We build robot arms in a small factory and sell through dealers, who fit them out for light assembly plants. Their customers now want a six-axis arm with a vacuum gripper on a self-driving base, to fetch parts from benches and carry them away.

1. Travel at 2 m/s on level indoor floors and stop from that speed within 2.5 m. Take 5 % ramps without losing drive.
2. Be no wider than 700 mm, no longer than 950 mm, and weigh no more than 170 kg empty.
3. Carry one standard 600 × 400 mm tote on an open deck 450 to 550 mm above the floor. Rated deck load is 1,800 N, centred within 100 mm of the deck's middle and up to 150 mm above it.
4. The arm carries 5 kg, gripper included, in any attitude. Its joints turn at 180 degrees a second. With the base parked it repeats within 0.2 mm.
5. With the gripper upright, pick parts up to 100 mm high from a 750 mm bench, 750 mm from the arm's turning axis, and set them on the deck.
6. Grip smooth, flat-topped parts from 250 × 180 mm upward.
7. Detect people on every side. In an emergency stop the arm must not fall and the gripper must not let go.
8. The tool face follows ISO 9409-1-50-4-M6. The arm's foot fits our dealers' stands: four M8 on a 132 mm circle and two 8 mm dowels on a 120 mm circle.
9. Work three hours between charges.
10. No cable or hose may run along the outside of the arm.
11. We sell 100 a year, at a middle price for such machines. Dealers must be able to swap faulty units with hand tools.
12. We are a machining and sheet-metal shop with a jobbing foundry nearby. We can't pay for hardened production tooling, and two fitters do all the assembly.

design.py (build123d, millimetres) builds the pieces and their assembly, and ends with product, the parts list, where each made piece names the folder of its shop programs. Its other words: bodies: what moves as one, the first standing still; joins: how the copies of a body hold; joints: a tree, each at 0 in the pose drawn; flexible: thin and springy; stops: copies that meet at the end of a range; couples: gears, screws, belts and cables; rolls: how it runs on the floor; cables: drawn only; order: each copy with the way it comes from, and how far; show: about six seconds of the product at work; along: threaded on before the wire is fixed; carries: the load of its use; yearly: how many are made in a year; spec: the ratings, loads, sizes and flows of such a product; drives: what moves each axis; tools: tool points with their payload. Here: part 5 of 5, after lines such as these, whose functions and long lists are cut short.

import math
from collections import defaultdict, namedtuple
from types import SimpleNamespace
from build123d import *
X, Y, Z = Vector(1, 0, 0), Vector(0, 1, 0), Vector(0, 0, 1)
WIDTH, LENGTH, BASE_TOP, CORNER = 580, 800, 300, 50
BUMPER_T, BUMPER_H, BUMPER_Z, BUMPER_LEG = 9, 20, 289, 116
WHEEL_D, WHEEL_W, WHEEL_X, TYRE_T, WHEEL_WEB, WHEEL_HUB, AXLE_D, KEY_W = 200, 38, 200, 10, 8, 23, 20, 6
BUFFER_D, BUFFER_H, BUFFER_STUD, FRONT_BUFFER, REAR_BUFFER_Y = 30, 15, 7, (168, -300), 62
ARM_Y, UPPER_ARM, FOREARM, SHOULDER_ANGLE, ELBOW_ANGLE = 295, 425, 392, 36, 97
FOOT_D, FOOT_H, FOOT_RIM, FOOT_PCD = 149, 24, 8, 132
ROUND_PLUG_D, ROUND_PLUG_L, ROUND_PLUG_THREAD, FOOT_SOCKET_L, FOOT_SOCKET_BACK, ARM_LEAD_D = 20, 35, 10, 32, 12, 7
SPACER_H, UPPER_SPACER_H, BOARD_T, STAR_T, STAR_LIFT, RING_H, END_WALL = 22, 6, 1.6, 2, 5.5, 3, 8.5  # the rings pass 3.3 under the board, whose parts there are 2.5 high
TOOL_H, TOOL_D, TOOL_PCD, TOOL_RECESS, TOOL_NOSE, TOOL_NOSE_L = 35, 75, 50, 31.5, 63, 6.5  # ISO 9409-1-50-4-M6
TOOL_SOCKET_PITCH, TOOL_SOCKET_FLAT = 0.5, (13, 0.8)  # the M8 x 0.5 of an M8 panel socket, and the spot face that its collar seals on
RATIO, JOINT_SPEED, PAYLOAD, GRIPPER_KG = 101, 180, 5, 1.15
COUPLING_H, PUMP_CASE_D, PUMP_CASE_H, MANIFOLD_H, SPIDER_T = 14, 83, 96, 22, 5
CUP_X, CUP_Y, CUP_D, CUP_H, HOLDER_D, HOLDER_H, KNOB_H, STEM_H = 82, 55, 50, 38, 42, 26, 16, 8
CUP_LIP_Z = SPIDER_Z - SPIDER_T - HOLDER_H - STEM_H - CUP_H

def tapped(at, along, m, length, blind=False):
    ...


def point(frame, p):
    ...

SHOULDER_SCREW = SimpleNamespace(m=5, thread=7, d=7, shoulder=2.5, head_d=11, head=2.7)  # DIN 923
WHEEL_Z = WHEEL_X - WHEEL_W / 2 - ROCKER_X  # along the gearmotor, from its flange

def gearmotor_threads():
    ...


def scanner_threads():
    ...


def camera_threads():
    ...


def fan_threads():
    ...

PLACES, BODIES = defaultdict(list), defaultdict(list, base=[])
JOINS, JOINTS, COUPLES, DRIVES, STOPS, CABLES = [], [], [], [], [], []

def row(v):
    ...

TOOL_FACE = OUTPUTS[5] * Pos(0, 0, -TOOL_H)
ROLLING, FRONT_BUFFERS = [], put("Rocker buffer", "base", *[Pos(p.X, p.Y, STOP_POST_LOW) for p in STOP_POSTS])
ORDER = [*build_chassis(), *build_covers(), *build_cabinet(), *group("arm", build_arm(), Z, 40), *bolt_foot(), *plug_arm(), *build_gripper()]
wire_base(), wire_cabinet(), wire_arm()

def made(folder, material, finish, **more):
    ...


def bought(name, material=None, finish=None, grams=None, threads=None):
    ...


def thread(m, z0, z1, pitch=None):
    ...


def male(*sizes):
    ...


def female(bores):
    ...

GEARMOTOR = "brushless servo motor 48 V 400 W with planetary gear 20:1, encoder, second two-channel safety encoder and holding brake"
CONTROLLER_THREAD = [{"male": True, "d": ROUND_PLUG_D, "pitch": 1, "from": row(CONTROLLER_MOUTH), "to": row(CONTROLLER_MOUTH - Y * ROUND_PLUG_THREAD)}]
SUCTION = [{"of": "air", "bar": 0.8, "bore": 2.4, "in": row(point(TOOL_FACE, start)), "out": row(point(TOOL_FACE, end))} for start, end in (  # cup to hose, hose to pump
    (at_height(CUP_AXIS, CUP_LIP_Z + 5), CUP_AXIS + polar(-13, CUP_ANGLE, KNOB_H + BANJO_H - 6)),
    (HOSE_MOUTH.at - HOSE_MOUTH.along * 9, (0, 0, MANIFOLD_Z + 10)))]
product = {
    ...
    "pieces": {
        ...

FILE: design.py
        "Cable bush 40": bought("push-in cable grommet for hole 40", "rubber EPDM", "black rubber", 2),
        "Encoder read head": bought("two-track magnetic read head, 3.3 V", "PBT-GF30", "black plastic", 3),
        "Board spacer": bought(f"hexagon spacer M3 x {SPACER_H}, male and female", "brass", "brass", 3.6, male(3, 0, -5) + thread(3, SPACER_H, SPACER_H - 7)),
        "Cap spacer": bought("hexagon spacer M3 x 6, male and female", "brass", "brass", 1, male(3, 0, -6.5) + thread(3, UPPER_SPACER_H, 0.5)),
        "Tool socket": bought("panel socket M8 x 0.5, 8 pins, with seal and cap", "brass", "chrome", 4, male(8, 0, -7, TOOL_SOCKET_PITCH)),
        "Tool module": bought("potted I/O module, RS-485, 24 V 0.6 A, two outputs and two inputs", "PBT-GF30", "black plastic", 8),
        "Coupling": made("coupling", "aluminium 6061-T6", "#26241f paint"),
        "Pump case": made("pump_case", "PA12", "#26241f plastic"),
        "Manifold": made("manifold", "acetal (POM)", "#26241f plastic"),
        "Spider": made("spider", "aluminium 5052-H32", "#26241f paint"),
        "Cup holder": made("cup_holder", "acetal (POM)", "#26241f plastic"),
        "Holder knob": made("holder_knob", "acetal (POM)", "#26241f plastic"),
        "Vacuum pump": bought("diaphragm vacuum pump with driver, inlet filter and check valve, 24 V 7 W, 12 l/min", "PBT-GF30", "black plastic", 150, male(10, 0, -8)),
        "Release valve": bought("2/2 solenoid valve M5, normally shut, 24 V 1 W", "brass", "brass", 16, male(5, 0, -5)),
        "Vacuum sensor": bought("vacuum sensor M5, 24 V", "brass", "chrome", 9, male(5, 0, -5)),
        "Hose fitting": bought("push-in fitting M5 for hose 6", "brass", "black plastic", 4, male(5, 0, -5)),
        "Banjo fitting": bought("push-in banjo fitting M10, long, for hose 6", "brass", "black plastic", 24, male(10, -KNOB_H, -KNOB_H - SPIDER_T - 12)),
        "Cup stem": bought("suction cup stem M10", "aluminium", "aluminium", 6, male(10, 0, 8)),
        "Vacuum cup": bought("bellows suction cup 50, 1.5 folds", "silicone", "#1f7fe0 rubber", 16),
        "Gearmotor case": bought(GEARMOTOR, "steel", "black paint", 3600, female(gearmotor_threads())),
        "Gearmotor shaft": bought(GEARMOTOR, "steel", "steel", 260, thread(8, WHEEL_Z + WHEEL_WEB - 0.5, WHEEL_Z + WHEEL_WEB - 20.5)),
        "Tyre": bought("bond-on polyurethane tyre 200 x 38 x 180", "polyurethane", "#14a0a8 rubber", 520),
        "Caster plate": bought("swivel caster 125 with foot guard, 200 kg", "steel", "zinc steel", 360),
        "Caster fork": bought("swivel caster 125 with foot guard, 200 kg", "steel", "#4a5258 paint", 720),
        "Caster wheel": bought("swivel caster 125 with foot guard, 200 kg", "polyurethane", "#2b2a28 rubber", 420),
        "Pivot bush": bought("sintered bronze bush 20 x 24 x 50", "bronze", "bronze", 48),
        "Shaft collar": bought("shaft collar DIN 705, 25 x 40", "steel", "blackened steel", 80, female([tapped((20, 0, 7), -X, 8, 7.5)])),
        "End washer": bought("mudguard washer 8.4 x 30 x 2", "steel", "zinc steel", 10),
        "Rocker buffer": bought("rubber buffer 30 x 15, 70 Shore A, on a steel plate with stud M8", "rubber NR", "black rubber", 26, male(8, 0, BUFFER_STUD)),
        "Battery": bought("lithium-ion battery 48 V 34 Ah with protection, fuse and thermistor", "ABS", "#22262a plastic", 14000),
        "Charging contacts": bought("sprung charging contact pair, 48 V 35 A", "PA6-GF30", "copper", 220),
        "Wheel controller": bought("brushless servo controller 48 V 30 A with safe torque off and brake output", "aluminium", "blue paint", 650),
        "Computer": bought("fanless navigation computer with wireless network, 24 V 35 W", "aluminium", "aluminium", 1100),
        "Power unit": bought("power distribution unit 48 V 60 A with main contactor, charge relay and fuses", "aluminium", "#3a3f44 paint", 1400),
        "Safety controller": bought("safety controller 24 V, two channels, with safe speed and direction monitor for two encoders", "aluminium", "yellow plastic", 420),
        "Light controller": bought("lamp and sensor module 24 V 40 W", "aluminium", "grey plastic", 150),
        "Converter": bought("DC/DC converter 48 V to 24 V 300 W", "aluminium", "aluminium", 900),
        "Inertial unit": bought("inertial measurement unit 5 V", "aluminium", "orange plastic", 40),
        "Arm controller": bought("DC arm control box 48 V 20 A, logic and tool supply 24 V, with 16 inputs, 16 outputs, safety terminals and brake resistor", "aluminium", "light grey paint", 4300, CONTROLLER_THREAD),
        "Foot socket": bought("keyed round panel connector 22, 2 power and 4 signal contacts, 48 V 20 A", "brass", "chrome", 45, male(22, 0, -FOOT_SOCKET_BACK, 1) + male(ROUND_PLUG_D, FOOT_SOCKET_L, FOOT_SOCKET_L - ROUND_PLUG_THREAD, 1)),
        "Arm lead plug": bought("keyed round cable plug with screw ring and cable clamp, 2 power and 4 signal contacts, 48 V 20 A", "brass", "chrome", 60, thread(ROUND_PLUG_D, -ROUND_PLUG_THREAD, 0, 1)),
        "Scanner": bought("safety laser scanner 275 degrees, with switched fields, safety outputs and Ethernet, 24 V 4 W", "aluminium", "#151515 plastic", 670, female(scanner_threads())),
        "Depth camera": bought("depth camera, USB 5 V", "aluminium", "#2a2a26 plastic", 72, female(camera_threads())),
        "Lamp": bought("clip-in LED signal lamp 24 V 1 W", "PC", "white plastic", 9),
        "Proximity sensor": bought("clip-in optical proximity sensor with angled lens, 24 V", "PC", "black plastic", 3),
        "Light bar 436": bought("self-adhesive LED light bar 436 long, 24 V 5 W", "PC", "#1f55c8 plastic", 87),
        "Light bar 96": bought("self-adhesive LED light bar 96 long, 24 V 1 W", "PC", "#1f55c8 plastic", 19),
        "Light bar 60": bought("self-adhesive LED light bar 60 long, 24 V 1 W", "PC", "#1f55c8 plastic", 12),
        "Light bar 30": bought("self-adhesive LED light bar 30 long, 24 V 0.5 W", "PC", "#1f55c8 plastic", 6),
        "DIN rail": bought("DIN rail 35 x 7.5", "steel", "zinc steel", 95),
        "Arm contactor": bought("safety contactor 48 V 25 A, coil 24 V, with mirror contact and rail clip", "PC", "grey plastic", 330),
        "Stop relay": bought("emergency stop relay 24 V, two channels, delayed contacts, 22.5 x 99 x 121, with rail clip", "PC", "yellow plastic", 230),
        "Network switch": bought("Ethernet switch 24 V, with rail clip", "PC", "dark grey paint", 240),
        "Fan": bought("fan 80 x 25 with filter, 24 V 2 W", "PBT-GF30", "black plastic", 85, female(fan_threads())),
        "Stop button": bought("emergency stop button 22, twist to release, two break contacts", "PA6", "red plastic", 45, male(22, 0, -12, 1)),
        "Legend plate": bought("yellow plate 60 for an emergency stop button 22", "PC", "yellow plastic", 4),
        "Power button": bought("lit push button 22, 24 V", "stainless steel", "chrome", 40, male(22, 0, -20, 1)),
        "Reset button": bought("lit push button 22, 24 V, one make contact", "PA6", "blue plastic", 35, male(22, 0, -14, 1)),
        "Mode switch": bought("key switch 22, three positions, two channels, 24 V", "brass", "chrome", 60, male(22, 0, -14, 1)),
        "Service socket": bought("Ethernet panel socket 22 with cap", "PA6", "black plastic", 25, male(22, 0, -14, 1)),
        "Antenna": bought("flat wireless network antenna for hole 22", "ABS", "black plastic", 45, male(22, 0, -14, 1)),
        "Main switch": bought("lockable rotary switch 22, 48 V 6 A", "PA6", "black plastic", 55, male(22, 0, -14, 1)),
        "Brake release switch": bought("rotary switch 22, 48 V 6 A", "PA6", "black plastic", 45, male(22, 0, -14, 1)),
        "Sounder": bought("panel sounder 22, 24 V 1 W", "ABS", "black plastic", 30, male(22, 0, -14, 1)),
        "Charging socket": bought("keyed charging socket 22 with cap, 48 V 35 A", "PA6-GF30", "black plastic", 50, male(22, 0, -14, 1)),
        "Panel nut": bought("panel nut M22 x 1", "brass", "chrome", 6, thread(22, 0, -4, 1)),
        "Insert M4": bought("INSERT M4x8"),
        "Clinch nut M4": bought("CLINCH M4"),
        "Dowel 4x8": bought("ISO2338 4x8"),
        "Dowel 6x12": bought("ISO2338 6x12"),
        "Dowel 8x16": bought("ISO2338 8x16"),
        "Rivet nut M4": bought("blind rivet nut M4, knurled, small countersunk head", "steel", "zinc steel", 1.2, thread(4, -4, -11)),
        "Button screw M4x6": bought("ISO7380 M4x6"),
        "Button screw M4x8": bought("ISO7380 M4x8"),
        "Button screw M4x12": bought("ISO7380 M4x12"),
        "Cap screw M2.5x6": bought("ISO4762 M2.5x6"),
        "Cap screw M3x8": bought("ISO4762 M3x8"),
        "Cap screw M3x20": bought("ISO4762 M3x20"),
        "Cap screw M3x30": bought("ISO4762 M3x30"),
        "Cap screw M4x8": bought("ISO4762 M4x8"),
        "Cap screw M4x12": bought("ISO4762 M4x12"),
        "Cap screw M4x20": bought("ISO4762 M4x20"),
        "Cap screw M4x30": bought("ISO4762 M4x30"),
        "Cap screw M4x35": bought("ISO4762 M4x35"),
        "Cap screw M4x40": bought("ISO4762 M4x40"),
        "Cap screw M5x10": bought("ISO4762 M5x10"),
        "Cap screw M6x14": bought("ISO4762 M6x14"),
        "Cap screw M6x16": bought("ISO4762 M6x16"),
        "Cap screw M6x20": bought("ISO4762 M6x20"),
        "Cap screw M8x12": bought("ISO4762 M8x12"),
        "Cap screw M8x16": bought("ISO4762 M8x16"),
        "Cap screw M8x20": bought("ISO4762 M8x20"),
        "Cap screw M8x30": bought("ISO4762 M8x30"),
        "Shoulder screw M5": bought("slotted shoulder screw DIN 923 M5 x 2.5", "steel", "zinc steel", 3.5, male(SHOULDER_SCREW.m, 0, -SHOULDER_SCREW.thread)),
        "Set screw M8x8": bought("ISO4026 M8x8"),
        "Sunk screw M3x10": bought("ISO10642 M3x10"),
        "Sunk screw M4x10": bought("ISO10642 M4x10"),
        "Sunk screw M4x12": bought("ISO10642 M4x12"),
        "Sunk screw M4x16": bought("ISO10642 M4x16"),
        "Sunk screw M4x20": bought("ISO10642 M4x20"),
        "Sunk screw M5x16": bought("ISO10642 M5x16"),
        "Sunk screw M6x18": bought("ISO10642 M6x18"),
        "Sunk screw M8x20": bought("ISO10642 M8x20"),
        "Sunk screw M8x25": bought("ISO10642 M8x25"),
    },
    "bodies": dict(BODIES),
    "joins": JOINS,
    "joints": JOINTS,
    "stops": STOPS,
    "couples": COUPLES,
    "drives": DRIVES,
    "tools": [{"on": "Spider-1", "at": row(point(TOOL_FACE, Z * CUP_LIP_Z)), "payload_kg": PAYLOAD - GRIPPER_KG}],  # between the cups' lips; the arm's 5 kg include the gripper
    "rolls": {"along": [0, -1, 0], "wheels": ROLLING},
    "cables": CABLES,
    "order": ORDER,
    "carries": [{"on": ["Deck-1"], "newtons": 1800}],
    "show": [
        {"move": {"roll": 500}, "seconds": 1.5},
        {"move": {"base": 100, "shoulder": 14, "elbow": -32, "wrist 1": 18, "wrist 3": -90}, "seconds": 1.5},
        {"move": {"shoulder": 28, "elbow": -27, "wrist 1": -1}, "seconds": 0.7},
        {"move": {"base": 40, "shoulder": -5, "elbow": -10, "wrist 1": 15, "wrist 2": 40, "wrist 3": 100}, "seconds": 1.3},
        {"move": {"base": 10, "shoulder": 34 - SHOULDER_ANGLE, "elbow": 20, "wrist 1": -18, "wrist 2": 0, "wrist 3": 280}, "seconds": 1.2},
        {"move": {"base": 0, "shoulder": 0, "elbow": 0, "wrist 1": 0, "wrist 3": 0, "roll": 0}, "seconds": 1.3},
    ],
    "spec": {"size": [WIDTH + 2 * BUMPER_T, None, None], "volts": 48, "flows": SUCTION, "mates": [["Tool flange-1", f"PCD {TOOL_PCD}"], ["Foot-1", f"PCD {FOOT_PCD}"]],
             "grams": 145000},  # estimated: base 83, cabinet 43, arm 18.4, gripper 1.15 kg
}
